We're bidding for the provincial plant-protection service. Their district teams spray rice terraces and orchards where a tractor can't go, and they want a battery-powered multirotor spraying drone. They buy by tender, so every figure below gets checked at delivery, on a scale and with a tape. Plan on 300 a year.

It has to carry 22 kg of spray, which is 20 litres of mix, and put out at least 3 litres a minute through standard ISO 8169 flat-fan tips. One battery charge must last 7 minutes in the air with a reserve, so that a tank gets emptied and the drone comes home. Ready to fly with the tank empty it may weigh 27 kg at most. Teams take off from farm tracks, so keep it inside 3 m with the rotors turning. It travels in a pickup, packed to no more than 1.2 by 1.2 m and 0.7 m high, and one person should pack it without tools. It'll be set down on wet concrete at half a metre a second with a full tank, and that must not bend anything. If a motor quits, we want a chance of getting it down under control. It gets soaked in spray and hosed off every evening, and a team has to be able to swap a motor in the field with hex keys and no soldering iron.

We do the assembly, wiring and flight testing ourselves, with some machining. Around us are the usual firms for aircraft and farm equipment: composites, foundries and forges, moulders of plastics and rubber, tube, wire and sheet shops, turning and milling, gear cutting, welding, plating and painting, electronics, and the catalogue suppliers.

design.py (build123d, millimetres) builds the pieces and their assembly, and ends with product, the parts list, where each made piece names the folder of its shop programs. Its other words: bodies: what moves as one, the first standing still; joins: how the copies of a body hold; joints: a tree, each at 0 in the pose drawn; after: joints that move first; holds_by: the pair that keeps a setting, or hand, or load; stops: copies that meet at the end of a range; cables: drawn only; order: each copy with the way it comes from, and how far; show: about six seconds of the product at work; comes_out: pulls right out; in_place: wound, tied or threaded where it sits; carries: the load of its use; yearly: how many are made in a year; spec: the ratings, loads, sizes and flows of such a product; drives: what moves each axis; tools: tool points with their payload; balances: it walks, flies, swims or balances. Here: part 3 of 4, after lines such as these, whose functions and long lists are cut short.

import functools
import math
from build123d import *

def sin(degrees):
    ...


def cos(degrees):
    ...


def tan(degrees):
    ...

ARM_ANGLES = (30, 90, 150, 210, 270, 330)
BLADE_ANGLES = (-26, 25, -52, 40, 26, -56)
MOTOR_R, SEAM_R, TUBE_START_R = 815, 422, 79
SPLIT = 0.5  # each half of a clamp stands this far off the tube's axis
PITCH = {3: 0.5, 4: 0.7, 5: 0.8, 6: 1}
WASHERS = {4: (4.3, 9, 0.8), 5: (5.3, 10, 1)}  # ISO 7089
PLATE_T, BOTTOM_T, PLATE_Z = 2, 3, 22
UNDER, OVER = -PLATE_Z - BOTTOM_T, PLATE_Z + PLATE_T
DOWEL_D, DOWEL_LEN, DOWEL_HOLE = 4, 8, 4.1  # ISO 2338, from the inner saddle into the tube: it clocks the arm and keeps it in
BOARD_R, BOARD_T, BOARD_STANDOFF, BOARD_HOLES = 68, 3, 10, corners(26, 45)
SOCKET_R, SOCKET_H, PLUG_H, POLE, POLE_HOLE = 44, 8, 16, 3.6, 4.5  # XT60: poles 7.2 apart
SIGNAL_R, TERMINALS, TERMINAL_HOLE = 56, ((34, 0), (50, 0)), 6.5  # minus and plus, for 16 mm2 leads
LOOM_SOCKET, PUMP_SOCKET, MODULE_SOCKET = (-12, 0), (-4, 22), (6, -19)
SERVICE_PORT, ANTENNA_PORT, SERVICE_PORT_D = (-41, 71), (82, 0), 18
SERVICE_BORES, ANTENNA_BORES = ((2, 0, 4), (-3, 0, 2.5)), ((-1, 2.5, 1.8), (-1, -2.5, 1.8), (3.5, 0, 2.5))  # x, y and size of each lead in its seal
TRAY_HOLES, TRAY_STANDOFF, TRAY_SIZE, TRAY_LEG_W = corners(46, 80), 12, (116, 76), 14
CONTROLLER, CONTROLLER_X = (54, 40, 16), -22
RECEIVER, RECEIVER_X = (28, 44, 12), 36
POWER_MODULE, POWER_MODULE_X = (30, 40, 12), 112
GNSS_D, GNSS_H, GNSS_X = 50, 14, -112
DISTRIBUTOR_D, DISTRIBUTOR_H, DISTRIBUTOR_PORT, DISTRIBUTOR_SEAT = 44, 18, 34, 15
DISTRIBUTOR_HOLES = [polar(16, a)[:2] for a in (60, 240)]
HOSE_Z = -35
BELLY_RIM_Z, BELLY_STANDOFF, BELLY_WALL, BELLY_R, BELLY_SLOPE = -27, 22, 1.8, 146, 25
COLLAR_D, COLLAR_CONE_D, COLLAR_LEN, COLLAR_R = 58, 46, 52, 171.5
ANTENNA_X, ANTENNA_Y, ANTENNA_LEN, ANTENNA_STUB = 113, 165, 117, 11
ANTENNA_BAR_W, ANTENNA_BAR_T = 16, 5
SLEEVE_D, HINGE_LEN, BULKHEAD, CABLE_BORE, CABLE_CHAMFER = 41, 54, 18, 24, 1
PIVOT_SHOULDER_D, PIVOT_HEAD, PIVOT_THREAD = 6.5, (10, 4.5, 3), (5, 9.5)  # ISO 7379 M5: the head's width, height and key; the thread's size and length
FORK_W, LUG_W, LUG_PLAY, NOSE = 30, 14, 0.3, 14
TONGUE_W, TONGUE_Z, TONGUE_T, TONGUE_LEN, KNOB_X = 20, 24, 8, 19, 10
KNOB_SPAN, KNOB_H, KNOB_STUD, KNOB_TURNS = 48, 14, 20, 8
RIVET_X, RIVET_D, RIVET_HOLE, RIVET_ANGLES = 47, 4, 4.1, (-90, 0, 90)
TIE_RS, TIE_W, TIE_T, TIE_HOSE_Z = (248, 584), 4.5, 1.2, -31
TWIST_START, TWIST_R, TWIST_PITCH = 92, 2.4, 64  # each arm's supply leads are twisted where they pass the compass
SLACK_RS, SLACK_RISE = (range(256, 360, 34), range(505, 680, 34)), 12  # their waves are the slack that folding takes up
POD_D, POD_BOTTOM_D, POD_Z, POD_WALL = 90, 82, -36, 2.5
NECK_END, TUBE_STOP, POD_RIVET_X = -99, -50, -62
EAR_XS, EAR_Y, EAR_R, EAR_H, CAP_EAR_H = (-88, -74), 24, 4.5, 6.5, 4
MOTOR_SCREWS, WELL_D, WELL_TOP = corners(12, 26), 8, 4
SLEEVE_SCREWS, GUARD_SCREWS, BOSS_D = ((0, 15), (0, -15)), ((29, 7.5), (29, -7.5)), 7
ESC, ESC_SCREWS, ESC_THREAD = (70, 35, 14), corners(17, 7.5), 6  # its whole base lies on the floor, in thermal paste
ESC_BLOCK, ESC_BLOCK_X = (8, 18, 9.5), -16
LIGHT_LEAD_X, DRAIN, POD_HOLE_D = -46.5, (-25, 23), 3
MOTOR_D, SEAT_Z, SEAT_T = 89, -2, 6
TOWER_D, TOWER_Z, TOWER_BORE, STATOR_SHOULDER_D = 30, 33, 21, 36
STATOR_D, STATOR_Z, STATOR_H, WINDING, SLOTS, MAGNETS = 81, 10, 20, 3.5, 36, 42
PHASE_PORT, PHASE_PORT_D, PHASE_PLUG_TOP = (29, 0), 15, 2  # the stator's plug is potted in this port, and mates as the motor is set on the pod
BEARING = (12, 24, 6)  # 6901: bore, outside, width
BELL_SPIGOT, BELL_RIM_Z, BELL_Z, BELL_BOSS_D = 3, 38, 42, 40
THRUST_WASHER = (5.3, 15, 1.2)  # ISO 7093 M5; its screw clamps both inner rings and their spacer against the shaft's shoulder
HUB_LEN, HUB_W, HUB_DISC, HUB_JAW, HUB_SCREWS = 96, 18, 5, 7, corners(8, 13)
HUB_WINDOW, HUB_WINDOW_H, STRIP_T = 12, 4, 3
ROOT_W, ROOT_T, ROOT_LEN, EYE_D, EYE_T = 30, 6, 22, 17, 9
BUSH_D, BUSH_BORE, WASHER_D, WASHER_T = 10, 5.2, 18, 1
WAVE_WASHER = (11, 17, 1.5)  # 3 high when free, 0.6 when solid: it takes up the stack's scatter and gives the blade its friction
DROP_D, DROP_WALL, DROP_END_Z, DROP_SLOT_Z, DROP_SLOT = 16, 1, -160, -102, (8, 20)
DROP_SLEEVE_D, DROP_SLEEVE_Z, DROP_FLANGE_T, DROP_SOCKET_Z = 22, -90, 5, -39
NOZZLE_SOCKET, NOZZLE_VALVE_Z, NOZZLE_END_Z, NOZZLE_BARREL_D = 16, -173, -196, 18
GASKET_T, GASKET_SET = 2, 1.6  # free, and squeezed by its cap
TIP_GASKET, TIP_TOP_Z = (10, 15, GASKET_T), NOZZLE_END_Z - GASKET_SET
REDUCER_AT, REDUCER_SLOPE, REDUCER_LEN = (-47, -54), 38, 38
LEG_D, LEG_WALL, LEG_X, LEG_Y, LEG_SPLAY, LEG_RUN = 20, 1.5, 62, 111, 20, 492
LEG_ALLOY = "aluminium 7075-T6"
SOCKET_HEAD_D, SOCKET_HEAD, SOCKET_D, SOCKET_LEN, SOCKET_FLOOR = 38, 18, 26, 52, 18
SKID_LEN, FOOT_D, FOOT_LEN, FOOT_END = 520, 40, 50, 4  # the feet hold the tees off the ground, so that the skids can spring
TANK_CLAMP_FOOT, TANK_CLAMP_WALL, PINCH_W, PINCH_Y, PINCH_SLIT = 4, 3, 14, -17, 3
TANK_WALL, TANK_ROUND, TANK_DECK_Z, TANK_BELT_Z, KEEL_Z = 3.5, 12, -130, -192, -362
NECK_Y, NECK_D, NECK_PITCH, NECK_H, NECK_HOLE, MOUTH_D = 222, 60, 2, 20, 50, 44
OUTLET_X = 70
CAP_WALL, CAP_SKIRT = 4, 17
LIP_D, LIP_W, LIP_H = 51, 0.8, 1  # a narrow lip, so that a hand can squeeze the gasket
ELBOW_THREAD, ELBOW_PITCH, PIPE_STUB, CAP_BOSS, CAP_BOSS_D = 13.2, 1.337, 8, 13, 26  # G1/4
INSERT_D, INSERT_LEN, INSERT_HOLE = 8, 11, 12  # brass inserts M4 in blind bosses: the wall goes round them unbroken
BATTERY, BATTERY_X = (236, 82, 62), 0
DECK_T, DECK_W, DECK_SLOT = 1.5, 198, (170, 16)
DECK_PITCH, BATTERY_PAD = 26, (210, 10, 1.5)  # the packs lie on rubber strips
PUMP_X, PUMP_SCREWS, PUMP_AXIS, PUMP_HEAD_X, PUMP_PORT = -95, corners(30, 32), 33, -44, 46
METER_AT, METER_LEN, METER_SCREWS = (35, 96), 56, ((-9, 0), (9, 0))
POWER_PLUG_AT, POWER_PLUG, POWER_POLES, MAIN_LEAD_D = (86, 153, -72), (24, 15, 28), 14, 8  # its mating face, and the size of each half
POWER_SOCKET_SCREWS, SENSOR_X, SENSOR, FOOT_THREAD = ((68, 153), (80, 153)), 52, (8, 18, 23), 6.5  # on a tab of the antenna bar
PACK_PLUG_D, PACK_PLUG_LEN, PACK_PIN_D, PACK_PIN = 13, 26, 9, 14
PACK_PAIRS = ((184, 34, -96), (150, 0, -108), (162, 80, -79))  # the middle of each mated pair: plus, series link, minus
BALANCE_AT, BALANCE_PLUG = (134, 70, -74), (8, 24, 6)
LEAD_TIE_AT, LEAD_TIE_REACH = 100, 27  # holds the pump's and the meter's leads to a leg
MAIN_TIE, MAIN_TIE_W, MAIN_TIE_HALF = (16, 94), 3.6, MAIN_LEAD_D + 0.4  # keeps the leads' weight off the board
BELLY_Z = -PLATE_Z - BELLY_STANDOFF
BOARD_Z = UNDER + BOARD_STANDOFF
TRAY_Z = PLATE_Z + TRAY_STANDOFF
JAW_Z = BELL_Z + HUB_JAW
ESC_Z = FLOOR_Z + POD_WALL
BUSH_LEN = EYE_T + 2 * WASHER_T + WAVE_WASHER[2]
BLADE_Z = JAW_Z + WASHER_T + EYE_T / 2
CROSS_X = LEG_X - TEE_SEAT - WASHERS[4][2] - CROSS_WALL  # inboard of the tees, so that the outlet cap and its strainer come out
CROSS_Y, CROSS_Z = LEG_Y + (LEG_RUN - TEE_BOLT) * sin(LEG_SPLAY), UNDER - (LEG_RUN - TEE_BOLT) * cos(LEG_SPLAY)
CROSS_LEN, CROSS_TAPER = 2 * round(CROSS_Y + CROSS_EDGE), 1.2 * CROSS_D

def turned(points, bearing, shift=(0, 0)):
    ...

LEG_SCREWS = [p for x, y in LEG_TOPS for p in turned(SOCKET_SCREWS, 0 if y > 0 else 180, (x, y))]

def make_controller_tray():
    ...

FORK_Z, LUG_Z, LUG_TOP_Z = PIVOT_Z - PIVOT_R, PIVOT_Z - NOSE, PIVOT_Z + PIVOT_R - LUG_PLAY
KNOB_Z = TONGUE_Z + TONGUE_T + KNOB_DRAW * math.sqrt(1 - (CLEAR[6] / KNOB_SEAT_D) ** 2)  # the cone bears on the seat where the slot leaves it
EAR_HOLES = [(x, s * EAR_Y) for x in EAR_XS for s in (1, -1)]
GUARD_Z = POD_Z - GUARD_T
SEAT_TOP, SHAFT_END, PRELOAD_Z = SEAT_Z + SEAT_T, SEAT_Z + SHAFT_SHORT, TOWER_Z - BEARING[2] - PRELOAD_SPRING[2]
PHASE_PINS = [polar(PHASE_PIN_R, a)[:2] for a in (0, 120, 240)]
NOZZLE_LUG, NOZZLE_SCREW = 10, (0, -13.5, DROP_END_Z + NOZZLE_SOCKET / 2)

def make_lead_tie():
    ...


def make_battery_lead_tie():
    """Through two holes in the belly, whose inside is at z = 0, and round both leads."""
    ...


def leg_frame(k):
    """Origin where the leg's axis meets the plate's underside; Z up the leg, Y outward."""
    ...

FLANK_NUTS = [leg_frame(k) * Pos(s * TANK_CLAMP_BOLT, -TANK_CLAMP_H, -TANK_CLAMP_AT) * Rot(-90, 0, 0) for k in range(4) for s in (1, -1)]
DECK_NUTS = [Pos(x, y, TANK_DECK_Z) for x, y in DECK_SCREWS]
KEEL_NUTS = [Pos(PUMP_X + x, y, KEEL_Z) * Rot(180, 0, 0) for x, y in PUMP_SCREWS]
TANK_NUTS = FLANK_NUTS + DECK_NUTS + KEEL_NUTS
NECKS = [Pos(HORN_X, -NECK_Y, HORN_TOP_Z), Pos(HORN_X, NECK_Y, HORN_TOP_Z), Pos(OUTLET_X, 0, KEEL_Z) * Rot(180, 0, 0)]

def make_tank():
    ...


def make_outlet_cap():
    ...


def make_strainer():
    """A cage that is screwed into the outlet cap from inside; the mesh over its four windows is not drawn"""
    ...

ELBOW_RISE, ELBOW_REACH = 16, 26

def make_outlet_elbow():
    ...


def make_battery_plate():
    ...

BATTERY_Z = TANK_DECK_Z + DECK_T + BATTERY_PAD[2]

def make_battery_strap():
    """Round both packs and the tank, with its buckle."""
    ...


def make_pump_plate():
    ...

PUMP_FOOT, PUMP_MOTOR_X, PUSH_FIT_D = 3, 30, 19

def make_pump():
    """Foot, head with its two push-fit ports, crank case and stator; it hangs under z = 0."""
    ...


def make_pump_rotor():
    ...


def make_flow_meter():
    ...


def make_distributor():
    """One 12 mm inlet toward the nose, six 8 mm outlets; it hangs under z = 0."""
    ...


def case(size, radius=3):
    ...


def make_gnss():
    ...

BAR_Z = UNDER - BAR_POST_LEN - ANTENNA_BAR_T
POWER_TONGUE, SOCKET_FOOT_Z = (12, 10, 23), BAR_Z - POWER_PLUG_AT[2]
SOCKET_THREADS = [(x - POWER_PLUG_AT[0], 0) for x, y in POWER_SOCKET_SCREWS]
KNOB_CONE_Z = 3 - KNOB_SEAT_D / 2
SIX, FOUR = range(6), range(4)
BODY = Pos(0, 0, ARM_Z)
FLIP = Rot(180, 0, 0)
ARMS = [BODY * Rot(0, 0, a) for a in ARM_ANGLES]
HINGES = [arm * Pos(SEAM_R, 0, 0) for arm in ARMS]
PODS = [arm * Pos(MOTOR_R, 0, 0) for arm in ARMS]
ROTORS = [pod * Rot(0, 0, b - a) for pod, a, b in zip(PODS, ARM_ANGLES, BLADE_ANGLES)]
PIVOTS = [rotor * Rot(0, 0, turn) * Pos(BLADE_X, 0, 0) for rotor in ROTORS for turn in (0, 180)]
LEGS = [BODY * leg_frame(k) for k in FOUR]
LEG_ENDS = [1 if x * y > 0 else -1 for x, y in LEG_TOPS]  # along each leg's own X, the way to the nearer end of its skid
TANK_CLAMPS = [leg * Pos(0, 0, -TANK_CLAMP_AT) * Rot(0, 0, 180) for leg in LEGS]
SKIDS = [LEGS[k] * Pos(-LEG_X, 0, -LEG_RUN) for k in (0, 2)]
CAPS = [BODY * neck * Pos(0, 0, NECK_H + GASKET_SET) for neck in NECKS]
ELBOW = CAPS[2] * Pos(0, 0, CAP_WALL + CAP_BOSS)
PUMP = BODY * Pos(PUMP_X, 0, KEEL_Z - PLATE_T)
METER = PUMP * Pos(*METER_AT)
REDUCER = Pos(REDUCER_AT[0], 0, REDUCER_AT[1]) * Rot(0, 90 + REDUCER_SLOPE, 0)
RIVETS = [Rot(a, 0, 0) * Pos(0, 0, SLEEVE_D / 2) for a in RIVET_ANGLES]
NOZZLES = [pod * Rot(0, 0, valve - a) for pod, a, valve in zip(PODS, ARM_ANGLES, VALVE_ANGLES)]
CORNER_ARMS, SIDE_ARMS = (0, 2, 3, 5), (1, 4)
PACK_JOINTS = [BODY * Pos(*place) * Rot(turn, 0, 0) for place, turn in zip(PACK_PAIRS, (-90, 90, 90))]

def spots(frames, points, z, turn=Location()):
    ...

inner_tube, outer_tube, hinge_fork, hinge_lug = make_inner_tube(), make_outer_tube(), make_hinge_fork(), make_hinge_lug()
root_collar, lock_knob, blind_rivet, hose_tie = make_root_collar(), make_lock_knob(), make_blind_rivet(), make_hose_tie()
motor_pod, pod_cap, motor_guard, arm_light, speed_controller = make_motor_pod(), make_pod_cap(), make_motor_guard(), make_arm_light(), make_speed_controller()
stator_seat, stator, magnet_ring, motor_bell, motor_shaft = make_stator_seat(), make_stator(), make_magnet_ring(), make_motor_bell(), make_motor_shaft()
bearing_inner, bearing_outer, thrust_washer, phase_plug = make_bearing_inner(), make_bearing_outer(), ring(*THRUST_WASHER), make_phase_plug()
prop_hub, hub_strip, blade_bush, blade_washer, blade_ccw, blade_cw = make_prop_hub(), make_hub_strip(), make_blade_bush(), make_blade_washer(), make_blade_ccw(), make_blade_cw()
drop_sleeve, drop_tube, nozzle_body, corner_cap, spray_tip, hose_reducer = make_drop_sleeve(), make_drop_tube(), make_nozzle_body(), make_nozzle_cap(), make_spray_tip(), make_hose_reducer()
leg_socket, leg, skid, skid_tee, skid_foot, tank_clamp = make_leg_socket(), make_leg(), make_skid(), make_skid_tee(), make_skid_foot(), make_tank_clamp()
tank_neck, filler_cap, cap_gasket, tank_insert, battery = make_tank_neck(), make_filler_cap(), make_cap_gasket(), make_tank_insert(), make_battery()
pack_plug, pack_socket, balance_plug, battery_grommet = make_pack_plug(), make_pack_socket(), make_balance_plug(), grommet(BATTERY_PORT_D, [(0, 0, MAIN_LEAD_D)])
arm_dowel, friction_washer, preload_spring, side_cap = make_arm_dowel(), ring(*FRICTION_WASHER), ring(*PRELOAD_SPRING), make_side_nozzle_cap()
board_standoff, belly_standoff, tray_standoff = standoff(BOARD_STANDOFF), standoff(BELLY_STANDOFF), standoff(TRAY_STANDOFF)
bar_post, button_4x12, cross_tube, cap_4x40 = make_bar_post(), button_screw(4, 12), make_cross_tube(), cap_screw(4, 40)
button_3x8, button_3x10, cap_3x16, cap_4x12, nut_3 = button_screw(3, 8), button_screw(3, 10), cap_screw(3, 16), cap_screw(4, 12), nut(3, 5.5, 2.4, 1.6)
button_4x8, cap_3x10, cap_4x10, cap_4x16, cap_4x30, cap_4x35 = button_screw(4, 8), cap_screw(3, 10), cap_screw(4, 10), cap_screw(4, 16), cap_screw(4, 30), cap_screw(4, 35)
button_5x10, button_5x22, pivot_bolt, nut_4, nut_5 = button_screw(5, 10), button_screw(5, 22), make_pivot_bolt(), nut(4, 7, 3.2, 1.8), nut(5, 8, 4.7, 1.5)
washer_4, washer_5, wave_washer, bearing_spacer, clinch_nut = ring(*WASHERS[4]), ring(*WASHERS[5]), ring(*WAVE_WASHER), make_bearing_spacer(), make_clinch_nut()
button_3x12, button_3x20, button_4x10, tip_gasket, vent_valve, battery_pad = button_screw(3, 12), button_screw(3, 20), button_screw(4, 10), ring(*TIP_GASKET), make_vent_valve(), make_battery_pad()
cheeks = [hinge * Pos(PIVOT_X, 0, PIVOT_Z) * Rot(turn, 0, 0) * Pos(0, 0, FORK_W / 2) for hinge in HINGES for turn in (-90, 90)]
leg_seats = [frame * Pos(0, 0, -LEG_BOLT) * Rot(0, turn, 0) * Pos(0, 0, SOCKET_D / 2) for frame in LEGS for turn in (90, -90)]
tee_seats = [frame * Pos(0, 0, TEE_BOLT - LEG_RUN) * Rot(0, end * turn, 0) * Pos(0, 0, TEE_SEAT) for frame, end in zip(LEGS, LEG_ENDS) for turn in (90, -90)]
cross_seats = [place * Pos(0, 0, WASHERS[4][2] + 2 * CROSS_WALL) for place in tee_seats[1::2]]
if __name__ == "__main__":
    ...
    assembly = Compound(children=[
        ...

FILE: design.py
        BODY * Pos(0, 0, TRAY_Z) * make_controller_tray(),  # Controller tray-1
        *[place * tray_standoff for place in spots([BODY], TRAY_HOLES, PLATE_Z)],  # Tray standoff

        *[place * button_3x8 for place in spots([BODY], TRAY_HOLES, TRAY_Z + PLATE_T)],  # Tray screw
        BODY * Pos(CONTROLLER_X, 0, TRAY_Z + PLATE_T) * case(CONTROLLER),  # Flight controller-1
        BODY * Pos(RECEIVER_X, 0, TRAY_Z + PLATE_T) * case(RECEIVER),  # Radio receiver-1
        BODY * Pos(POWER_MODULE_X, 0, OVER) * case(POWER_MODULE),  # Power module-1
        BODY * Pos(GNSS_X, 0, OVER) * make_gnss(),  # Satellite receiver-1

        *[arm * Pos(TUBE_START_R, 0, 0) * inner_tube for arm in ARMS],  # Inner tube
        *[arm * Pos(COLLAR_R, 0, 0) * Rot(0, 90, 0) * root_collar for arm in ARMS],  # Root collar
        *[hinge * hinge_fork for hinge in HINGES],  # Hinge fork
        *[hinge * hinge_lug for hinge in HINGES],  # Hinge lug
        *[hinge * Pos(x, 0, 0) * place * blind_rivet for hinge in HINGES for x in (-RIVET_X, RIVET_X) for place in RIVETS],  # Hinge rivet
        *[place * washer_5 for place in cheeks[1::2]],  # Pivot washer
        *[place * Pos(0, 0, (LUG_W - FORK_W) / 2) * friction_washer for place in cheeks],  # Friction washer
        *[place * pivot_bolt for place in cheeks[::2]],  # Pivot bolt
        *[place * Pos(0, 0, WASHERS[5][2]) * nut_5 for place in cheeks[1::2]],  # Pivot nut
        *[hinge * Pos(KNOB_X, 0, KNOB_Z) * Rot(0, 0, 20) * lock_knob for hinge in HINGES],  # Lock knob
        *[hinge * Pos(BULKHEAD, 0, 0) * outer_tube for hinge in HINGES],  # Outer tube
        *[arm * Pos(r, 0, 0) * hose_tie for arm in ARMS for r in TIE_RS],  # Hose tie

        *[pod * motor_pod for pod in PODS],  # Motor pod
        *[pod * pod_cap for pod in PODS],  # Pod cap
        *[place * cap_3x10 for place in spots(PODS, EAR_HOLES, SPLIT + CAP_EAR_H)],  # Pod screw
        *[pod * Pos(POD_RIVET_X, 0, SLEEVE_D / 2) * blind_rivet for pod in PODS],  # Pod rivet
        *[pod * Pos(0, 0, ESC_Z) * speed_controller for pod in PODS],  # Speed controller
        *[place * button_3x12 for place in spots(PODS, ESC_SCREWS, POD_Z, FLIP)],  # Controller screw
        *[pod * arm_light for pod in PODS],  # Arm light
        *[pod * motor_guard for pod in PODS],  # Motor guard
        *[place * cap_3x10 for place in spots(PODS, GUARD_SCREWS, GUARD_Z, FLIP)],  # Guard screw
        *[pod * stator_seat for pod in PODS],  # Stator seat
        *[place * cap_4x10 for place in spots(PODS, MOTOR_SCREWS, SEAT_Z - WELL_TOP, FLIP)],  # Motor screw
        *[pod * Pos(*PHASE_PORT, ESC_Z + ESC[2]) * phase_plug for pod in PODS],  # Phase plug
        *[pod * stator for pod in PODS],  # Stator
        *[pod * Pos(0, 0, z) * bearing_outer for pod in PODS for z in (SEAT_Z, TOWER_Z - BEARING[2])],  # Bearing outer ring
        *[pod * Pos(0, 0, z) * bearing_inner for pod in PODS for z in (SEAT_Z, TOWER_Z - BEARING[2])],  # Bearing inner ring
        *[rotor * Pos(0, 0, (SEAT_Z + TOWER_Z) / 2) * bearing_spacer for rotor in ROTORS],  # Bearing spacer
        *[pod * Pos(0, 0, PRELOAD_Z) * preload_spring for pod in PODS],  # Preload spring
        *[rotor * magnet_ring for rotor in ROTORS],  # Magnet ring
        *[rotor * motor_bell for rotor in ROTORS],  # Motor bell
        *[rotor * motor_shaft for rotor in ROTORS],  # Motor shaft
        *[rotor * Pos(0, 0, SEAT_Z) * FLIP * thrust_washer for rotor in ROTORS],  # Thrust washer
        *[rotor * Pos(0, 0, SEAT_Z - THRUST_WASHER[2]) * FLIP * button_5x10 for rotor in ROTORS],  # Thrust screw
        *[rotor * prop_hub for rotor in ROTORS],  # Prop hub
        *[place * cap_3x10 for place in spots(ROTORS, HUB_SCREWS, BELL_Z + HUB_DISC)],  # Hub screw
        *[rotor * Pos(0, 0, JAW_Z + BUSH_LEN) * hub_strip for rotor in ROTORS],  # Hub strip
        *[pivot * Pos(0, 0, JAW_Z) * blade_bush for pivot in PIVOTS],  # Blade bush
        *[pivot * Pos(0, 0, z) * blade_washer for pivot in PIVOTS for z in (JAW_Z, JAW_Z + WASHER_T + EYE_T)],  # Blade washer
        *[pivot * Pos(0, 0, JAW_Z + BUSH_LEN - WAVE_WASHER[2]) * wave_washer for pivot in PIVOTS],  # Wave washer
        *[pivot * Pos(0, 0, JAW_Z + BUSH_LEN + STRIP_T) * button_5x22 for pivot in PIVOTS],  # Blade bolt
        *[pivot * Pos(0, 0, BLADE_Z) * blade_ccw for k in (0, 2, 4) for pivot in PIVOTS[2 * k:2 * k + 2]],  # Blade CCW
        *[pivot * Pos(0, 0, BLADE_Z) * blade_cw for k in (1, 3, 5) for pivot in PIVOTS[2 * k:2 * k + 2]],  # Blade CW

        *[pod * drop_sleeve for pod in PODS],  # Drop sleeve
        *[place * cap_3x10 for place in spots(PODS, SLEEVE_SCREWS, POD_Z - DROP_FLANGE_T, FLIP)],  # Sleeve screw
        *[pod * Pos(0, 0, DROP_SOCKET_Z) * Rot(0, 0, 180) * Rot(0, 90, 0) * drop_tube for pod in PODS],  # Drop tube
        *[nozzle * nozzle_body for nozzle in NOZZLES],  # Nozzle body
        *[nozzle * Pos(*NOZZLE_SCREW) * Rot(0, 90, 0) * Pos(0, 0, NOZZLE_LUG / 2) * cap_3x16 for nozzle in NOZZLES],  # Nozzle screw
        *[nozzle * Pos(*NOZZLE_SCREW) * Rot(0, -90, 0) * Pos(0, 0, NOZZLE_LUG / 2) * nut_3 for nozzle in NOZZLES],  # Nozzle nut
        *[pod * Pos(0, 0, TIP_TOP_Z) * tip_gasket for pod in PODS],  # Tip gasket
        *[pod * Rot(0, 0, -a) * spray_tip for pod, a in zip(PODS, ARM_ANGLES)],  # Spray tip
        *[NOZZLES[k] * corner_cap for k in CORNER_ARMS],  # Nozzle cap
        *[NOZZLES[k] * side_cap for k in SIDE_ARMS],  # Side nozzle cap
        *[pod * REDUCER * hose_reducer for pod in PODS],  # Hose reducer

        *[frame * leg_socket for frame in LEGS],  # Leg socket
        *[place * button_4x10 for place in spots([BODY], LEG_SCREWS, -PLATE_Z)],  # Socket screw
        *[frame * Pos(0, 0, -SOCKET_FLOOR) * Rot(0, 90, 0) * leg for frame in LEGS],  # Leg
        *[frame * Pos(0, 0, -LEG_RUN) * skid_tee for frame in LEGS],  # Skid tee
        *[place * washer_4 for place in leg_seats + tee_seats + cross_seats],  # Leg washer
        *[place * Pos(0, 0, WASHERS[4][2]) * cap_4x35 for place in leg_seats[::2]],  # Leg bolt
        *[place * Pos(0, 0, WASHERS[4][2]) * nut_4 for place in leg_seats[1::2] + cross_seats],  # Leg nut
        *[place * Pos(0, 0, WASHERS[4][2]) * cap_4x40 for place in tee_seats[::2]],  # Cross tube bolt
        *[BODY * Pos(x, 0, CROSS_Z) * Rot(0, 0, 90) * Rot(90, 0, 0) * cross_tube for x in (CROSS_X, -CROSS_X)],  # Cross tube
        *[frame * Pos(-SKID_LEN / 2, 0, 0) * skid for frame in SKIDS],  # Skid
        *[frame * Rot(0, turn, 0) * Pos(0, 0, -SKID_LEN / 2) * skid_foot for frame in SKIDS for turn in (90, -90)],  # Skid foot
        *[frame * tank_clamp for frame in TANK_CLAMPS],  # Tank clamp
        *[frame * Pos(PINCH_W / 2, PINCH_Y, 0) * Rot(0, 90, 0) * cap_4x16 for frame in TANK_CLAMPS],  # Pinch screw
        *[BODY * place * Pos(0, 0, TANK_CLAMP_FOOT) * cap_4x12 for place in FLANK_NUTS],  # Tank screw

        BODY * make_tank(),  # Tank-1
        *[BODY * place * tank_insert for place in TANK_NUTS],  # Tank insert
        *[BODY * place * tank_neck for place in NECKS],  # Tank neck
        *[place * filler_cap for place in CAPS[:2]],  # Filler cap
        *[place * vent_valve for place in CAPS[:2]],  # Vent valve
        CAPS[2] * make_outlet_cap(),  # Outlet cap-1
        *[place * FLIP * cap_gasket for place in CAPS],  # Cap gasket
        CAPS[2] * make_strainer(),  # Strainer-1
        ELBOW * make_outlet_elbow(),  # Outlet elbow-1
        BODY * Pos(PUMP_X, 0, KEEL_Z) * make_pump_plate(),  # Pump plate-1
        PUMP * make_pump(),  # Pump-1
        PUMP * Pos(PUMP_MOTOR_X, 0, -PUMP_AXIS) * Rot(0, 90, 0) * make_pump_rotor(),  # Pump rotor-1
        *[BODY * place * Pos(0, 0, PLATE_T + PUMP_FOOT) * cap_4x12 for place in KEEL_NUTS],  # Pump screw
        METER * make_flow_meter(),  # Flow meter-1
        *[place * button_3x8 for place in spots([METER], METER_SCREWS, PLATE_T)],  # Meter screw
        BODY * Pos(0, 0, UNDER) * make_distributor(),  # Distributor-1
        *[place * clinch_nut for place in spots([BODY], DISTRIBUTOR_HOLES, -PLATE_Z)],  # Distributor nut
        *[place * button_3x20 for place in spots([BODY], DISTRIBUTOR_HOLES, UNDER - DISTRIBUTOR_SEAT, FLIP)],  # Distributor screw
        BODY * Pos(0, 0, TANK_DECK_Z) * make_battery_plate(),  # Battery plate-1
        *[BODY * place * Pos(0, 0, DECK_T) * button_4x10 for place in DECK_NUTS],  # Deck screw
        *[BODY * Pos(0, n * DECK_PITCH, BATTERY_Z) * battery_pad for n in (-2, -1, 1, 2)],  # Battery pad
        *[BODY * Pos(BATTERY_X, s * BATTERY[1] / 2, BATTERY_Z) * battery for s in (-1, 1)],  # Battery
        *[place * pack_plug for place in PACK_JOINTS],  # Pack plug
        *[place * pack_socket for place in PACK_JOINTS],  # Pack socket
        *[BODY * Pos(BALANCE_AT[0], s * BALANCE_AT[1], BALANCE_AT[2]) * balance_plug for s in (-1, 1)],  # Balance plug
        BODY * make_battery_strap(),  # Battery strap-1
        BODY * Pos(*MAIN_TIE, BELLY_Z) * make_battery_lead_tie(),  # Battery lead tie-1
        LEGS[1] * Pos(0, 0, -LEAD_TIE_AT) * Rot(0, 90, 0) * make_lead_tie(),  # Lead tie-1
    ])


# ================================================================ product

def copies(piece, k, each=1):
    """The names of a piece's copies on arm or leg k."""
    return [f"{piece}-{k * each + n + 1}" for n in range(each)]


def one(piece, k):
    return f"{piece}-{k + 1}"


def every(piece, count):
    return copies(piece, 0, count)


def blades(k):
    return copies("Blade CW" if k % 2 else "Blade CCW", k // 2, 2)


def cap_name(k):
    return one("Side nozzle cap", SIDE_ARMS.index(k)) if k in SIDE_ARMS else one("Nozzle cap", CORNER_ARMS.index(k))


def at(frame, x=0, y=0, z=0):
    return [round(v, 3) for v in (frame * Pos(x, y, z)).position]


def way(frame, x, y, z):
    return [round(v, 6) for v in (frame * Pos(x, y, z)).position - frame.position]


def made(name, material, finish, **more):
    return {name: {"folder": name.lower().replace(" ", "_"), "material": material, "finish": finish, **more}}


def bought(name, what, finish, material, grams, **more):
    return {name: {"bought": what, "finish": finish, "material": material, "grams": grams, **more}}


def standard(what, *names):
    return {name: {"bought": what} for name in names}


def stainless(what, *names):
    return {name: {"bought": what + " stainless", "finish": "stainless steel"} for name in names}


def locked(what, *names):
    return {name: {"bought": what + " stainless, with locking patch", "finish": "stainless steel"} for name in names}


def thread(male, d, start, end, pitch=None):
    return {"male": male, "d": d, "pitch": pitch or PITCH[d], "from": list(start), "to": list(end)}


def lead(d, finish, *stops):
    """A cable through corners (body, frame, x, y, z), each rounded to 3.3 diameters."""
    points = [Vector(at(*stop[1:])) for stop in stops]
    runs = [(b - a).normalized() for a, b in zip(points, points[1:])]
    through = [(stops[0][0], points[0], runs[0])]
    for stop, point, before, after in zip(stops[1:], points[1:], runs, runs[1:]):
        back = 3.3 * d * tan(before.get_angle(after) / 2)
        through += [(stop[0], point - before * back, before), (stop[0], point + after * back, after)] if back > 3 else [(stop[0], point, (before + after).normalized())]
    through.append((stops[-1][0], points[-1], runs[-1]))
    apart = [a for a, b in zip(through, through[1:]) if (a[1] - b[1]).length > 1.5] + through[-1:]
    return {"d": d, "finish": finish, "through": [[body, [round(v, 2) for v in p], [round(v, 4) for v in run]] for body, p, run in apart]}


def put(names, direction=(0, 0, 1), travel=60, frame=BODY):
    return {"put": [names] if isinstance(names, str) else names, "from": way(frame, *direction), "travel": travel}


ABOVE, BELOW, OUTWARD, INWARD = (0, 0, 1), (0, 0, -1), (1, 0, 0), (-1, 0, 0)


def riveted(names, frame, angles):
    return [put(name, (0, -sin(a), cos(a)), 15, frame) for name, a in zip(names, angles)]


def motor_steps(k):
    lower, upper = zip(copies("Bearing outer ring", k, 2), copies("Bearing inner ring", k, 2))
    return [{"group": f"bell {k + 1}", "steps": [{"put": [one("Motor bell", k)]}, put(one("Motor shaft", k)), put(one("Magnet ring", k), BELOW)]},
            {"group": f"motor {k + 1}", "steps": [
                {"put": [one("Stator seat", k)]}, put(list(lower), BELOW, 15), put(one("Bearing spacer", k), ABOVE, 40), put(one("Preload spring", k), ABOVE, 15), put(list(upper), ABOVE, 15),
                put([one("Stator", k), one("Phase plug", k)]), put(f"@bell {k + 1}"), put(one("Thrust washer", k), BELOW, 10), put(one("Thrust screw", k), BELOW, 20)]}]


def arm_steps(k):
    arm, rivets = ARMS[k], copies("Hinge rivet", k, 6)
    return [*motor_steps(k),
            {"group": f"pod {k + 1}", "steps": [
                {"put": [one("Motor pod", k)]}, put(one("Speed controller", k)), put(copies("Controller screw", k, 4), BELOW, 20), put(one("Arm light", k), BELOW), put(f"@motor {k + 1}"),
                put(copies("Motor screw", k, 4), BELOW), put(one("Motor guard", k), OUTWARD, 90, arm), put(copies("Guard screw", k, 2), BELOW, 20),
                put(one("Drop sleeve", k), BELOW, 20), put(copies("Sleeve screw", k, 2), BELOW, 70)]},
            {"group": f"inner arm {k + 1}", "steps": [
                {"put": [one("Hinge fork", k)]}, put(one("Inner tube", k), INWARD, 60, arm), *riveted(rivets[:3], arm, RIVET_ANGLES), put(one("Root collar", k), INWARD, 140, arm)]},
            {"group": f"outer arm {k + 1}", "steps": [
                {"put": [one("Hinge lug", k)]}, put(one("Outer tube", k), OUTWARD, 60, arm), *riveted(rivets[3:], arm, RIVET_ANGLES),
                put(one("Friction washer", 2 * k), (0, 1, 0), 10, arm), put(one("Friction washer", 2 * k + 1), (0, -1, 0), 10, arm),
                put(f"@pod {k + 1}", OUTWARD, 80, arm), put(one("Pod cap", k)), put(copies("Pod screw", k, 4), ABOVE, 30), put(one("Pod rivet", k), ABOVE, 15)]},
            {"group": f"arm {k + 1}", "steps": [
                {"put": [f"@inner arm {k + 1}"]}, put(f"@outer arm {k + 1}", OUTWARD, 40, arm), put(one("Pivot bolt", k), (0, 1, 0), 50, arm),
                put(one("Pivot washer", k), (0, -1, 0), 20, arm), put(one("Pivot nut", k), (0, -1, 0), 20, arm), put(one("Lock knob", k), ABOVE, 25)]}]


def nozzle_steps(k):
    quarter_turn = {"turn": {"at": at(PODS[k]), "axis": ABOVE, "angle": -90}}
    return [{"group": f"tip {k + 1}", "steps": [{"put": [cap_name(k)]}, put(one("Spray tip", k), ABOVE, 30), put(one("Tip gasket", k), ABOVE, 15)]},
            {"group": f"nozzle {k + 1}", "steps": [
                {"put": [one("Drop tube", k)]}, put(one("Nozzle body", k), BELOW, 30), put(one("Nozzle screw", k), OUTWARD, 25, NOZZLES[k]),
                put(one("Nozzle nut", k), INWARD, 15, NOZZLES[k]), {**put(f"@tip {k + 1}", BELOW, 20), **quarter_turn}]}, put(f"@nozzle {k + 1}", BELOW)]


def propeller_steps(k):
    washers = copies("Blade washer", k, 4)
    return [{"group": f"propeller {k + 1}", "steps": [
        {"put": [one("Prop hub", k)]}, put(copies("Blade bush", k, 2), ABOVE, 20), put(washers[::2], ABOVE, 20), put(blades(k), ABOVE, 30), put(washers[1::2], ABOVE, 20),
        put(copies("Wave washer", k, 2), ABOVE, 20), put(one("Hub strip", k), ABOVE, 20), put(copies("Blade bolt", k, 2), ABOVE, 30)]},
            put(f"@propeller {k + 1}", ABOVE, 40), put(copies("Hub screw", k, 4), ABOVE, 30)]


def leg_bolt_steps(k):
    head, nut_side = copies("Leg washer", k, 2)
    return [put(head, OUTWARD, 10, LEGS[k]), put(one("Leg bolt", k), OUTWARD, 45, LEGS[k]), put(nut_side, INWARD, 15, LEGS[k]), put(one("Leg nut", k), INWARD, 15, LEGS[k])]


def tee_bolt_steps(k):
    (head, tube_side), end = copies("Leg washer", len(LEGS) + k, 2), LEG_ENDS[k]
    return [put(head, (end, 0, 0), 10, LEGS[k]), put(one("Cross tube bolt", k), (end, 0, 0), 50, LEGS[k]), put(tube_side, (-end, 0, 0), 20, LEGS[k])]


def cross_tube_steps(n):
    """It goes in from the side, between the legs, and then onto the ends of its two bolts."""
    middle, legs = (INWARD, OUTWARD)[n], (n, 3 - n)
    return [{"put": [one("Cross tube", n)], "path": [[25 * v for v in middle], [0, -CROSS_LEN - 40, 0]]},
            put([one("Leg washer", 4 * len(LEGS) + k) for k in legs], middle, 15), put([one("Leg nut", len(LEGS) + k) for k in legs], middle, 15)]


def skid_steps(side):
    frame, feet = SKIDS[side], copies("Skid foot", side, 2)
    return [{"group": f"skid {side + 1}", "steps": [
        {"put": [one("Skid", side)]}, put(one("Skid tee", 2 * side), OUTWARD, 240, frame), put(one("Skid tee", 2 * side + 1), INWARD, 240, frame),
        put(feet[0], INWARD, 60, frame), put(feet[1], OUTWARD, 60, frame)]},
            put(f"@skid {side + 1}", BELOW, 50, frame), *tee_bolt_steps(2 * side), *tee_bolt_steps(2 * side + 1)]


def pair_steps(n):
    return [put(one("Pack socket", n), OUTWARD, 80), {"put": [one("Pack plug", n)], "path": [way(PACK_JOINTS[n], 0, 0, -PACK_PIN - 2), [80, 0, 0]]}]


def arm_cables(k):
    arm, hinge, pod, outer = ARMS[k], HINGES[k], PODS[k], f"arm {k + 1}"
    plug_top, esc_top, block = BOARD_Z + BOARD_T + SOCKET_H + PLUG_H, ESC_Z + ESC[2], ESC_BLOCK_X - ESC_BLOCK[0] / 2

    def inside(y, end_z):  # from the end of the twist through both tubes
        inner_waves, outer_waves = ([(body, arm, r, y, SLACK_RISE * (-1) ** n) for n, r in enumerate(rs)] for body, rs in zip(("frame", outer), SLACK_RS))
        return [*inner_waves, ("frame", arm, 386, y, 0), ("frame", hinge, -BULKHEAD, y, 0), (outer, hinge, BULKHEAD, y, 0), (outer, hinge, HINGE_LEN, y, 0), *outer_waves,
                (outer, pod, -110, y, 0), (outer, pod, -62, y, end_z), (outer, pod, block, y, end_z)]

    def twist(s):  # two turns
        return [("frame", arm, TWIST_START + TWIST_PITCH * a / FULL_TURN, s * TWIST_R * cos(a), s * TWIST_R * sin(a)) for a in range(90, 2 * FULL_TURN + 1, 90)]

    supply = [lead(4.5, colour, ("frame", arm, SOCKET_R, s * POLE, plug_top), ("frame", arm, SOCKET_R, s * POLE, plug_top + 16), ("frame", arm, SOCKET_R + 26, s * POLE, plug_top + 16),
                   ("frame", arm, TUBE_START_R - 2, s * POLE, 0), *twist(s), *inside(s * POLE, esc_top + 5)) for s, colour in ((1, "red silicone"), (-1, "black silicone"))]
    signal = lead(2.2, "white plastic", ("frame", arm, SIGNAL_R, 0, BOARD_Z + BOARD_T + 6), ("frame", arm, SIGNAL_R, 0, 7), ("frame", arm, TWIST_START + 2 * TWIST_PITCH, 0, 7), *inside(0, esc_top + 7))
    phases = [lead(4.5, "black silicone", (outer, pod, x, y, PHASE_PLUG_TOP), (outer, pod, x, y, STATOR_Z - WINDING)) for x, y in turned(PHASE_PINS, 0, PHASE_PORT)]
    light = lead(1.6, "black plastic", (outer, pod, LIGHT_LEAD_X, 0, -SLEEVE_D / 2), (outer, pod, LIGHT_LEAD_X, 0, -11), (outer, pod, -36, 0, esc_top + 2), (outer, pod, block, 0, esc_top + 2))
    reducer = pod * REDUCER
    hose = lead(8, "clear", ("frame", arm, DISTRIBUTOR_PORT, 0, HOSE_Z), ("frame", arm, COLLAR_R + 10, 0, HOSE_Z), ("frame", arm, TIE_RS[0] - 20, 0, TIE_HOSE_Z), ("frame", arm, TIE_RS[0] + 20, 0, TIE_HOSE_Z), ("frame", hinge, -40, 0, LUG_Z - 9),
                (outer, hinge, 40, 0, LUG_Z - 9), (outer, arm, TIE_RS[1] - 20, 0, TIE_HOSE_Z), (outer, arm, TIE_RS[1] + 20, 0, TIE_HOSE_Z), (outer, pod, -120, 0, TIE_HOSE_Z),
                (outer, reducer, 0, 0, -REDUCER_LEN / 2 - 14), (outer, reducer, 0, 0, -REDUCER_LEN / 2))
    drop = lead(6, "clear", (outer, reducer, 0, 0, REDUCER_LEN / 2), (outer, reducer, 0, 0, REDUCER_LEN / 2 + 8), (outer, pod, 0, 0, DROP_SLOT_Z - 13), (outer, pod, 0, 0, DROP_END_Z + NOZZLE_SOCKET - 4))
    return [*supply, signal, *phases, light, hose, drop]


def body_lead(d, finish, *points):
    return lead(d, finish, *[("frame", BODY, *p) for p in points])

def body_cables():
    (px, py, pz), half, board = POWER_PLUG_AT, POWER_PLUG[0], BOARD_Z + BOARD_T
    tail, plus_z, minus_z, under = BATTERY_X + BATTERY[0] / 2, pz + POWER_POLES / 2, pz - POWER_POLES / 2, BAR_Z + ANTENNA_BAR_T / 2
    (ax, ay, az), (bx, by, bz), (cx, cy, cz) = PACK_PAIRS
    tray, axis = TRAY_Z + PLATE_T, KEEL_Z - PLATE_T - PUMP_AXIS
    nose, side = CONTROLLER_X - CONTROLLER[0] / 2, CONTROLLER[1] / 2
    elbow_z = KEEL_Z - NECK_H - GASKET_SET - CAP_WALL - CAP_BOSS - ELBOW_RISE
    head, meter_x, meter_y = PUMP_X + PUMP_HEAD_X, PUMP_X + METER_AT[0], METER_AT[1]
    pump_seal, meter_seal = turned([bore[:2] for bore in SERVICE_BORES], 0, SERVICE_PORT)
    *coax_seals, sensor_seal = turned([bore[:2] for bore in ANTENNA_BORES], 0, ANTENNA_PORT)
    beside_bar, sensor_end = ANTENNA_X - ANTENNA_BAR_W / 2 - 2, SENSOR_X - SENSOR[0] / 2

    def to_board(side, z, terminal):  # from the socket, through the tie
        x, low = MAIN_TIE[0] + side * MAIN_TIE_HALF / 2, BELLY_Z - BELLY_WALL - MAIN_LEAD_D / 2 - 0.2
        return [(px - half, py, z), (x, py, z), (x, MAIN_TIE[1] + 16, low), (x, MAIN_TIE[1] - 16 + 2 * side, low), (terminal[0], 40, low), (*terminal, low), (*terminal, BOARD_Z)]

    def from_pack(x, y, z, side):  # out of its end, and round into the half of a pair that lies on that side
        end = y + side * PACK_PLUG_LEN
        return [(tail, end + side * 29, z), (x, end + side * 29, z), (x, end, z)]

    def down_leg(off):
        return [at(leg_frame(1), -LEAD_TIE_REACH + off, 0, z) for z in (-50, -185)]

    return [
        body_lead(MAIN_LEAD_D, "red silicone", *from_pack(ax, ay, az, -1)), body_lead(MAIN_LEAD_D, "black silicone", *from_pack(bx, by, bz, -1)),
        body_lead(MAIN_LEAD_D, "red silicone", *from_pack(bx, by, bz, 1)), body_lead(MAIN_LEAD_D, "black silicone", *from_pack(cx, cy, cz, -1)),
        body_lead(MAIN_LEAD_D, "red silicone", (ax, ay + PACK_PLUG_LEN, az), (ax, ay + PACK_PLUG_LEN + 20, az), (ax, py, plus_z), (px + half, py, plus_z)),
        body_lead(MAIN_LEAD_D, "black silicone", (cx, cy + PACK_PLUG_LEN, cz), (cx, py, minus_z), (px + half, py, minus_z)),
        body_lead(MAIN_LEAD_D, "red silicone", *to_board(1, plus_z, TERMINALS[1])), body_lead(MAIN_LEAD_D, "black silicone", *to_board(-1, minus_z, TERMINALS[0])),
        *[body_lead(4, "white plastic", (tail, s * BALANCE_AT[1], BALANCE_AT[2]), (BALANCE_AT[0], s * BALANCE_AT[1], BALANCE_AT[2])) for s in (-1, 1)],
        body_lead(2.5, "black plastic", (sensor_end, py, BAR_Z - 4), (sensor_end - 12, py, BAR_Z - 4), (sensor_end - 12, 100, under), (sensor_seal[0], 30, under), (*sensor_seal, under), (*sensor_seal, -8),
                  (72, 12, 5), (70, 30, 14), (62, 30, tray + 9), (CONTROLLER_X + 20, 34, tray + 9), (CONTROLLER_X + 20, side, tray + 9)),
        body_lead(4, "black plastic", (*MODULE_SOCKET, board + 7), (*MODULE_SOCKET, 14), (62, -10, 14), (72, 0, OVER + 6), (POWER_MODULE_X - POWER_MODULE[0] / 2, 0, OVER + 6)),
        body_lead(3, "black plastic", (POWER_MODULE_X, -POWER_MODULE[1] / 2, OVER + 6), (POWER_MODULE_X, -36, OVER + 7), (80, -48, tray + 6), (CONTROLLER_X + 14, -44, tray + 6), (CONTROLLER_X + 14, -side, tray + 6)),
        body_lead(3, "black plastic", (GNSS_X + GNSS_D / 2, 0, OVER + 5), (-76, 0, OVER + 5), (-63, 0, tray + 8), (nose, 0, tray + 8)),
        body_lead(3, "black plastic", (RECEIVER_X - RECEIVER[0] / 2, 0, tray + 6), (CONTROLLER_X + CONTROLLER[0] / 2, 0, tray + 6)),
        body_lead(4, "white plastic", (*LOOM_SOCKET, board + 6), (*LOOM_SOCKET, 14), (-18, 56, 18), (-18, 56, tray + 10), (-18, side, tray + 10)),
        *[body_lead(1.8, "black plastic", (RECEIVER_X + RECEIVER[0] / 2, y, tray + 6), (68, y, tray + 6), (68, y, 5), (x, y, -8), (x, y, under), (beside_bar, 30 * s, under),
                    *[(beside_bar, y * s, under) for y in (40, 100, 110)], (beside_bar, 125 * s, BAR_Z - 4.5), (ANTENNA_X, 145 * s, BAR_Z - 4.5), (ANTENNA_X, (ANTENNA_Y - 3.2) * s, BAR_Z - 4.5)) for (x, y), s in zip(coax_seals, (1, -1))],
        body_lead(4, "black plastic", (*PUMP_SOCKET, board + 7), (*PUMP_SOCKET, 8), (*pump_seal, 10), (*pump_seal, -53), (-86, 108, -55), *down_leg(1.4), (-86, 134, -338), (-86, 70, axis + 6), (-86, 25, axis)),
        body_lead(2.5, "black plastic", (CONTROLLER_X - 14, side, tray + 5), (CONTROLLER_X - 14, 52, tray + 5), (CONTROLLER_X - 14, 58, 12), (*meter_seal, -4), (*meter_seal, -55), (-92, 106, -56), *down_leg(-2),
                  (-92, 136, -338), (meter_x, meter_y + 34, axis + 20), (meter_x, meter_y + 15, axis + 20)),
        body_lead(12, "clear", (OUTLET_X, ELBOW_REACH, elbow_z), (OUTLET_X, meter_y, elbow_z), (meter_x + 70, meter_y, axis), (meter_x + METER_LEN / 2, meter_y, axis)),
        body_lead(12, "clear", (meter_x - METER_LEN / 2, meter_y, axis), (head, meter_y, axis), (head, PUMP_PORT, axis)),
        body_lead(12, "clear", (head, -PUMP_PORT, axis), (head, -98, axis), (-196, -80, axis + 50), (-198, 0, -200), (-200, 0, -42), (-152, 0, -41), (-130, 0, HOSE_Z), (-DISTRIBUTOR_PORT, 0, HOSE_Z))]


AL, BLACK, NYLON = "aluminium 6061-T6", "black plastic", "PA6-GF30"
ANODISED, CARBON, WHITE, GREEN = "black anodised", "#30303a anodised", "#f4f4f2 plastic", "#12b877 plastic"
MOTOR_KIT = "frameless outrunner motor 8120, 100 rpm/V, 48 V, 30 A, 60 A peak, with resin-coated windings"
PUMP_UNIT = "diaphragm pump 5 L/min with relief valve and 12 mm push-fit ports, brushless motor 48 V 60 W and driver"
FULL_TURN = 360
LOOSE = KNOB_TURNS * FULL_TURN
RATED_LOAD_KG, THRUST_N, VOLTS = 22, 137, 44.4
GROMMETS = [*every("Battery grommet", 2), "Service grommet-1", "Antenna grommet-1"]


def folding(k):
    """Knob loosened, hub across the arm, both blades laid back along it."""
    across = (ARM_ANGLES[k] + 90 - BLADE_ANGLES[k]) % FULL_TURN
    return {f"lock {k + 1}": LOOSE, f"rotor {k + 1}": across, f"blade {2 * k + 1}": 90, f"blade {2 * k + 2}": -90}


def spun(turns):
    return {**{f"rotor {k + 1}": (-1) ** k * turns * FULL_TURN for k in SIX}, "pump": turns * FULL_TURN}


product = {
    "name": "Six-rotor crop sprayer, 22 kg load",
    "yearly": 300,
    "pieces": {
        **made("Bottom plate", AL, CARBON), **made("Top plate", AL, CARBON), **made("Controller tray", AL, CARBON), **made("Antenna bar", AL, CARBON),
        **made("Battery plate", "aluminium 5052-H32", CARBON), **made("Pump plate", AL, CARBON), **made("Root saddle", AL, ANODISED), **made("Root clamp", AL, ANODISED), **made("Canopy post", AL, ANODISED),
        **made("Power board", "FR4", "green"), **made("Canopy", "ASA", WHITE), **made("Belly shell", "ASA", WHITE), **made("Root collar", "rubber EPDM", "black rubber"),
        **made("Inner tube", AL, CARBON), **made("Outer tube", AL, CARBON), **made("Hinge fork", AL, ANODISED), **made("Hinge lug", AL, ANODISED),
        **made("Motor pod", "aluminium A380", "black paint"), **made("Pod cap", "aluminium A380", "black paint"), **made("Motor guard", NYLON, BLACK),
        **made("Stator seat", AL, ANODISED), **made("Motor bell", AL, ANODISED), **made("Motor shaft", "stainless steel 420", "stainless steel"), **made("Bearing spacer", AL, "aluminium"),
        **made("Prop hub", AL, ANODISED), **made("Hub strip", AL, ANODISED), **made("Blade bush", "stainless steel 303", "stainless steel"), **made("Blade washer", "acetal (POM)", BLACK),
        **made("Blade CCW", NYLON, "#6c6c78 plastic"), **made("Blade CW", NYLON, "#6c6c78 plastic"),
        **made("Drop sleeve", NYLON, BLACK), **made("Drop tube", AL, CARBON),
        **made("Leg socket", AL, ANODISED), **made("Leg", LEG_ALLOY, CARBON), **made("Skid", AL, CARBON), **made("Skid tee", NYLON, BLACK),
        **made("Skid foot", "rubber EPDM", "black rubber"), **made("Tank clamp", AL, ANODISED),
        **made("Tank", "HDPE", WHITE), **made("Tank neck", "HDPE", WHITE, threads=[thread(True, NECK_D, (0, 0, NECK_H - LIP_H), (0, 0, 2), NECK_PITCH)]),
        **made("Filler cap", "HDPE", WHITE, threads=[thread(False, NECK_D, (0, 0, -CAP_SKIRT), (0, 0, 0), NECK_PITCH)]),
        **made("Outlet cap", "HDPE", WHITE, threads=[thread(False, NECK_D, (0, 0, -CAP_SKIRT), (0, 0, 0), NECK_PITCH), thread(False, ELBOW_THREAD, (0, 0, CAP_WALL + CAP_BOSS), (0, 0, 0), ELBOW_PITCH)]),
        **made("Cap gasket", "rubber FKM", "black rubber"), **made("Bar post", AL, ANODISED), **made("Cross tube", "aluminium 6061-T4", ANODISED),
        # laminations with copper windings, and a steel ring with its magnets: each under its main material
        **bought("Stator", MOTOR_KIT, "copper", "steel", 330), **bought("Magnet ring", MOTOR_KIT, "blackened steel", "steel", 160),
        **bought("Speed controller", "potted brushless speed controller 61 V 80 A, 100 V transistors, aluminium base, keyed phase socket", BLACK, "epoxy", 75,
                 threads=[thread(False, 3, (x, y, 0), (x, y, ESC_THREAD)) for x, y in ESC_SCREWS]),
        **bought("Phase plug", "keyed three-pole plug 60 A with 3.5 mm sprung pins", "yellow plastic", "PA6", 5),
        **bought("Arm light", "LED navigation light 5 V 0.5 W", GREEN, "PC", 8),
        **bought("Flight controller", "flight controller 5 V 2 W with inertial sensor, barometer and battery monitor inputs", BLACK, "ABS", 55),
        **bought("Radio receiver", "radio and telemetry receiver 2.4 GHz 5 V 1 W", BLACK, "ABS", 20),
        **bought("Power module", "power module 90 V to 5 V 3 A with voltage sensing", BLACK, "ABS", 35),
        **bought("Current sensor", "Hall current sensor 400 A, 5 V 0.1 W", BLACK, "ABS", 10, threads=[thread(False, 3, (0, 0, 0), (0, 0, -FOOT_THREAD))]),
        **bought("Satellite receiver", "GNSS receiver with compass 5 V 0.5 W", BLACK, "ABS", 35),
        **bought("Antenna", "whip antenna 2.4 GHz with SMA bulkhead", BLACK, "TPE", 12, threads=[thread(True, 6.3, (0, 0, 0), (0, 0, -ANTENNA_STUB), 0.7)]),
        **bought("Antenna nut", "SMA bulkhead nut", "brass", "brass", 0.5, threads=[thread(False, 6.3, (0, 0, 0), (0, 0, 2), 0.7)]),
        **bought("Arm socket", "XT60 board socket 60 A", "yellow plastic", "PA6", 4), **bought("Arm plug", "XT60 cable plug 60 A", "yellow plastic", "PA6", 4),
        **bought("Power plug", "two-pole anti-spark battery plug 200 A, 400 A for 10 s", "#e8a21c plastic", "PA6", 25),
        **bought("Power socket", "two-pole battery socket with foot 200 A, 400 A for 10 s", "#e8a21c plastic", "PA6", 25,
                 threads=[thread(False, 3, (x, y, SOCKET_FOOT_Z), (x, y, SOCKET_FOOT_Z - FOOT_THREAD)) for x, y in SOCKET_THREADS]),
        **bought("Pack plug", "shrouded 8 mm bullet plug 200 A, 400 A for 10 s", "#c0281e plastic", "PA6", 9), **bought("Pack socket", "shrouded 8 mm bullet socket 200 A, 400 A for 10 s", BLACK, "PA6", 9),
        **bought("Balance plug", "nine-pin balance and thermistor plug 3 A", WHITE, "PA6", 1),
        **bought("Battery", "lithium polymer pack 22.2 V 22 Ah 25C with 200 A slow fuse, protection and thermistor", "#c9c9cf plastic", "lithium polymer", 2650),
        **bought("Battery pad", "self-adhesive rubber strip 10 x 1.5", "black rubber", "rubber EPDM", 4),
        **bought("Battery strap", "webbing strap 25 mm with cam buckle", "black fabric", "fabric", 45),
        **bought("Battery grommet", "sealing grommet for an 8 mm lead in a 12 mm hole", "black rubber", "rubber", 0.6),
        **bought("Service grommet", "split sealing grommet for two leads in an 18 mm hole", "black rubber", "rubber", 2),
        **bought("Antenna grommet", "split sealing grommet for three leads in an 18 mm hole", "black rubber", "rubber", 2),
        **bought("Pump", PUMP_UNIT, BLACK, "PA6", 290), **bought("Pump rotor", PUMP_UNIT, ANODISED, "aluminium", 70),
        **bought("Flow meter", "turbine flow meter 5 V, 12 mm push-fit ports", WHITE, "PA6", 45, threads=[thread(False, 3, (x, y, 0), (x, y, -9)) for x, y in METER_SCREWS]),
        **bought("Distributor", "push-fit hose distributor, 12 mm to 6 x 8 mm", BLACK, "acetal (POM)", 45),
        **bought("Outlet elbow", "swivel push-fit elbow G1/4 with O-ring, to 12 mm", BLACK, "acetal (POM)", 22, threads=[thread(True, ELBOW_THREAD, (0, 0, 0), (0, 0, -PIPE_STUB), ELBOW_PITCH)]),
        **bought("Strainer", "suction strainer G1/4, 50 mesh", WHITE, "PP", 5, threads=[thread(True, ELBOW_THREAD, (0, 0, 0), (0, 0, PIPE_STUB), ELBOW_PITCH)]),
        **bought("Vent valve", "snap-in duckbill valve for a 5 mm hole", WHITE, "rubber FKM", 0.4),
        **bought("Hose reducer", "push-fit reducer 8 to 6 mm", BLACK, "acetal (POM)", 7),  # its collets grip the two hoses, which are listed as cables
        **bought("Hose tie", "cable tie 4.5 mm with hose spacer", BLACK, "PA6", 1.5, flexible=True),
        **bought("Lead tie", "cable tie 4.5 mm with spacer", BLACK, "PA6", 1.2, flexible=True), **bought("Battery lead tie", "cable tie 3.6 mm", BLACK, "PA6", 0.4, flexible=True),
        **bought("Nozzle body", "quarter-turn nozzle body with anti-drip valve, for 16 mm tube", BLACK, "PA6", 26),
        **bought("Nozzle cap", "quarter-turn nozzle cap, slot along its notches", GREEN, "acetal (POM)", 6), **bought("Side nozzle cap", "quarter-turn nozzle cap, slot across its notches", GREEN, "acetal (POM)", 6),
        **bought("Spray tip", "flat-fan spray tip 110-015 with flats, 0.6 L/min at 3 bar", GREEN, "acetal (POM)", 2), **bought("Tip gasket", "nozzle seat gasket 15 x 10 x 2", "black rubber", "rubber FKM", 0.4),
        # the material is that of the stud; the wings are nylon
        **bought("Lock knob", "three-wing knob on a countersunk M6 x 20 stainless screw with nylon locking patch", BLACK, "stainless steel", 12,
                 threads=[thread(True, 6, (0, 0, KNOB_CONE_Z), (0, 0, -KNOB_STUD))]),
        **bought("Friction washer", "polyurethane washer 6.6 x 13 x 2, 90 Shore A", "black rubber", "TPU", 0.3),
        **bought("Hinge rivet", "blind rivet 4 x 8", "stainless steel", "stainless steel", 1, set=True), **bought("Pod rivet", "blind rivet 4 x 8", "stainless steel", "stainless steel", 1, set=True),
        **bought("Tank insert", "knurled heat-set brass insert M4, 8 x 11", "brass", "brass", 3.5, threads=[thread(False, 4, (0, 0, 0), (0, 0, -INSERT_LEN))]),
        **bought("Wave washer", "crest-to-crest wave spring washer 11 x 17, free 3, 100 N at 1.5", "stainless steel", "stainless spring steel 301", 0.6),
        **bought("Preload spring", "bearing preload wave washer 19 x 23.8, free 3.6, 67 N at 1.6", "stainless steel", "stainless spring steel 301", 0.4),
        **bought("Thrust washer", "ISO7093 M5 washer", "stainless steel", "stainless steel", 1.5),
        # one sealed bearing of 11 g; its balls and seals are counted with the outer ring
        **bought("Bearing inner ring", "ball bearing 6901-2RS, 12 x 24 x 6", "steel", "steel", 3.5), **bought("Bearing outer ring", "ball bearing 6901-2RS, 12 x 24 x 6", "steel", "steel", 7.5),
        **standard(f"STANDOFF M3x{BOARD_STANDOFF}", "Board standoff"), **standard(f"STANDOFF M3x{BELLY_STANDOFF}", "Belly standoff"), **standard(f"STANDOFF M3x{TRAY_STANDOFF}", "Tray standoff"),
        **standard("CLINCH M3", "Distributor nut"), **stainless(f"ISO2338 {DOWEL_D}x{DOWEL_LEN}", "Arm dowel"), **stainless("ISO7089 M4", "Leg washer"), **stainless("ISO7089 M5", "Pivot washer"),
        **stainless("ISO7380 M3x8", "Meter screw"), **stainless("ISO4762 M3x16", "Nozzle screw"), **stainless("ISO10511 M3", "Nozzle nut"),
        **stainless("ISO4762 M4x35", "Leg bolt"), **stainless("ISO4762 M4x40", "Cross tube bolt"), **stainless("ISO10511 M4", "Leg nut"),
        **bought("Pivot bolt", f"shoulder screw ISO 7379 {PIVOT_SHOULDER_D} x {FORK_W}, M5, class 12.9, zinc flake", "zinc steel", "alloy steel 42CrMo4", 12,
                 threads=[thread(True, PIVOT_THREAD[0], (0, 0, -FORK_W), (0, 0, -FORK_W - PIVOT_THREAD[1]))]), **stainless("ISO7040 M5", "Pivot nut"),
        # against the rotors' shaking, the bolts above have lock nuts, and the screws in tapped metal a DIN 267-28 patch
        **locked("ISO7380 M3x8", "Post screw", "Canopy screw", "Belly screw", "Board screw", "Tray screw"), **locked("ISO7380 M3x12", "Controller screw"), **locked("ISO7380 M3x20", "Distributor screw"),
        **locked("ISO7380 M3x10", "Tab screw"), **locked("ISO7380 M4x8", "Top screw"), **locked("ISO7380 M4x10", "Socket screw", "Saddle screw", "Deck screw", "Bar post screw"),
        **locked("ISO7380 M4x12", "Bar screw"), **locked("ISO7380 M5x10", "Thrust screw"),
        **locked("ISO4762 M3x10", "Pod screw", "Guard screw", "Hub screw", "Sleeve screw"), **locked("ISO4762 M4x10", "Motor screw"),
        **locked("ISO4762 M4x12", "Pump screw", "Tank screw"), **locked("ISO4762 M4x16", "Pinch screw"), **locked("ISO4762 M4x30", "Clamp bolt"), **locked("ISO7380 M5x22", "Blade bolt"),
    },
    "bodies": {
        "frame": ["Bottom plate-1"],
        **{f"arm {k + 1}": [name for piece, each in (
            ("Hinge lug", 1), ("Friction washer", 2), ("Outer tube", 1), ("Motor pod", 1), ("Pod cap", 1), ("Pod screw", 4), ("Pod rivet", 1), ("Speed controller", 1), ("Controller screw", 4),
            ("Arm light", 1), ("Motor guard", 1), ("Guard screw", 2), ("Stator seat", 1), ("Motor screw", 4), ("Stator", 1), ("Phase plug", 1), ("Bearing outer ring", 2), ("Preload spring", 1),
            ("Drop sleeve", 1), ("Sleeve screw", 2), ("Drop tube", 1), ("Nozzle body", 1), ("Nozzle screw", 1), ("Nozzle nut", 1), ("Tip gasket", 1), ("Spray tip", 1), ("Hose reducer", 1))
            for name in copies(piece, k, each)] + copies("Hinge rivet", k, 6)[3:] + copies("Hose tie", k, 2)[1:] + [cap_name(k)] for k in SIX},
        **{f"knob {k + 1}": [one("Lock knob", k)] for k in SIX},
        **{f"rotor {k + 1}": [name for piece, each in (
            ("Motor bell", 1), ("Magnet ring", 1), ("Motor shaft", 1), ("Bearing inner ring", 2), ("Bearing spacer", 1), ("Thrust washer", 1), ("Thrust screw", 1), ("Prop hub", 1), ("Hub screw", 4),
            ("Hub strip", 1), ("Blade bush", 2), ("Blade washer", 4), ("Wave washer", 2), ("Blade bolt", 2)) for name in copies(piece, k, each)] for k in SIX},
        **{f"blade {2 * k + n + 1}": [name] for k in SIX for n, name in enumerate(blades(k))},
        "pump rotor": ["Pump rotor-1"],
    },
    "joins": [
        *[[name, "Bottom plate-1", "press"] for name in every("Board standoff", 4) + every("Belly standoff", 2) + every("Distributor nut", 2)],
        *[[name, "Top plate-1", "press"] for name in every("Tray standoff", 4)],
        *[[name, "Bottom plate-1", "snap"] for name in GROMMETS],
        # the four cases stick on foam pads, which are not drawn
        ["Flight controller-1", "Controller tray-1", "glue"], ["Radio receiver-1", "Controller tray-1", "glue"], ["Power module-1", "Top plate-1", "glue"], ["Satellite receiver-1", "Top plate-1", "glue"],
        *[join for k in SIX for join in (
            [one("Arm socket", k), "Power board-1", "solder"], [one("Arm plug", k), one("Arm socket", k), "press"],  # its sprung contacts hold it, and it pulls off by hand
            *[[name, one("Inner tube", k), "clamp"] for name in copies("Root saddle", k, 2) + copies("Root clamp", k, 2)], [one("Root collar", k), one("Inner tube", k), "press"],
            [one("Arm dowel", k), one("Root saddle", 2 * k), "press"],
            [one("Inner tube", k), one("Hinge fork", k), "glue"], [one("Outer tube", k), one("Hinge lug", k), "glue"],
            *[[name, one("Inner tube" if n < 3 else "Outer tube", k), "stake"] for n, name in enumerate(copies("Hinge rivet", k, 6))],  # blind rivets, set by their mandrels
            [one("Pod rivet", k), one("Outer tube", k), "stake"], [one("Motor pod", k), one("Outer tube", k), "clamp"], [one("Pod cap", k), one("Outer tube", k), "clamp"],
            *[[name, one(tube_name, k), "tie"] for name, tube_name in zip(copies("Hose tie", k, 2), ("Inner tube", "Outer tube"))],
            [one("Arm light", k), one("Motor pod", k), "glue"], [one("Stator", k), one("Stator seat", k), "glue"],
            [one("Bearing outer ring", 2 * k), one("Stator seat", k), "press"], *[[name, one("Motor shaft", k), "press"] for name in copies("Bearing inner ring", k, 2)],
            [one("Phase plug", k), one("Stator seat", k), "glue"], [one("Magnet ring", k), one("Motor bell", k), "glue"], [one("Motor shaft", k), one("Motor bell", k), "press"],
            [one("Drop tube", k), one("Drop sleeve", k), "glue"], [one("Nozzle body", k), one("Drop tube", k), "clamp"], [cap_name(k), one("Nozzle body", k), "snap"])],
        *[join for k in FOUR for join in (
            [one("Skid tee", k), one("Skid", k // 2), "glue"], [one("Skid foot", k), one("Skid", k // 2), "press"], [one("Tank clamp", k), one("Leg", k), "clamp"])],
        *[[name, "Tank-1", "press"] for name in every("Tank insert", len(TANK_NUTS))],
        ["Power plug-1", "Power socket-1", "press"], *[[one("Pack plug", n), one("Pack socket", n), "press"] for n in range(3)],  # held by their sprung contacts
        *[[name, "Tank-1", "weld"] for name in every("Tank neck", 3)], *[[one("Vent valve", n), one("Filler cap", n), "snap"] for n in range(2)],
        ["Battery strap-1", "Tank-1", "tie"],  # drawn tight by its buckle
        *[[name, "Battery plate-1", "glue"] for name in every("Battery pad", 4)],
        *[[one("Battery", n // 2), name, "rests"] for n, name in enumerate(every("Battery pad", 4))],  # the strap presses them down
        ["Lead tie-1", "Leg-2", "tie"], ["Battery lead tie-1", "Belly shell-1", "tie"],
    ],
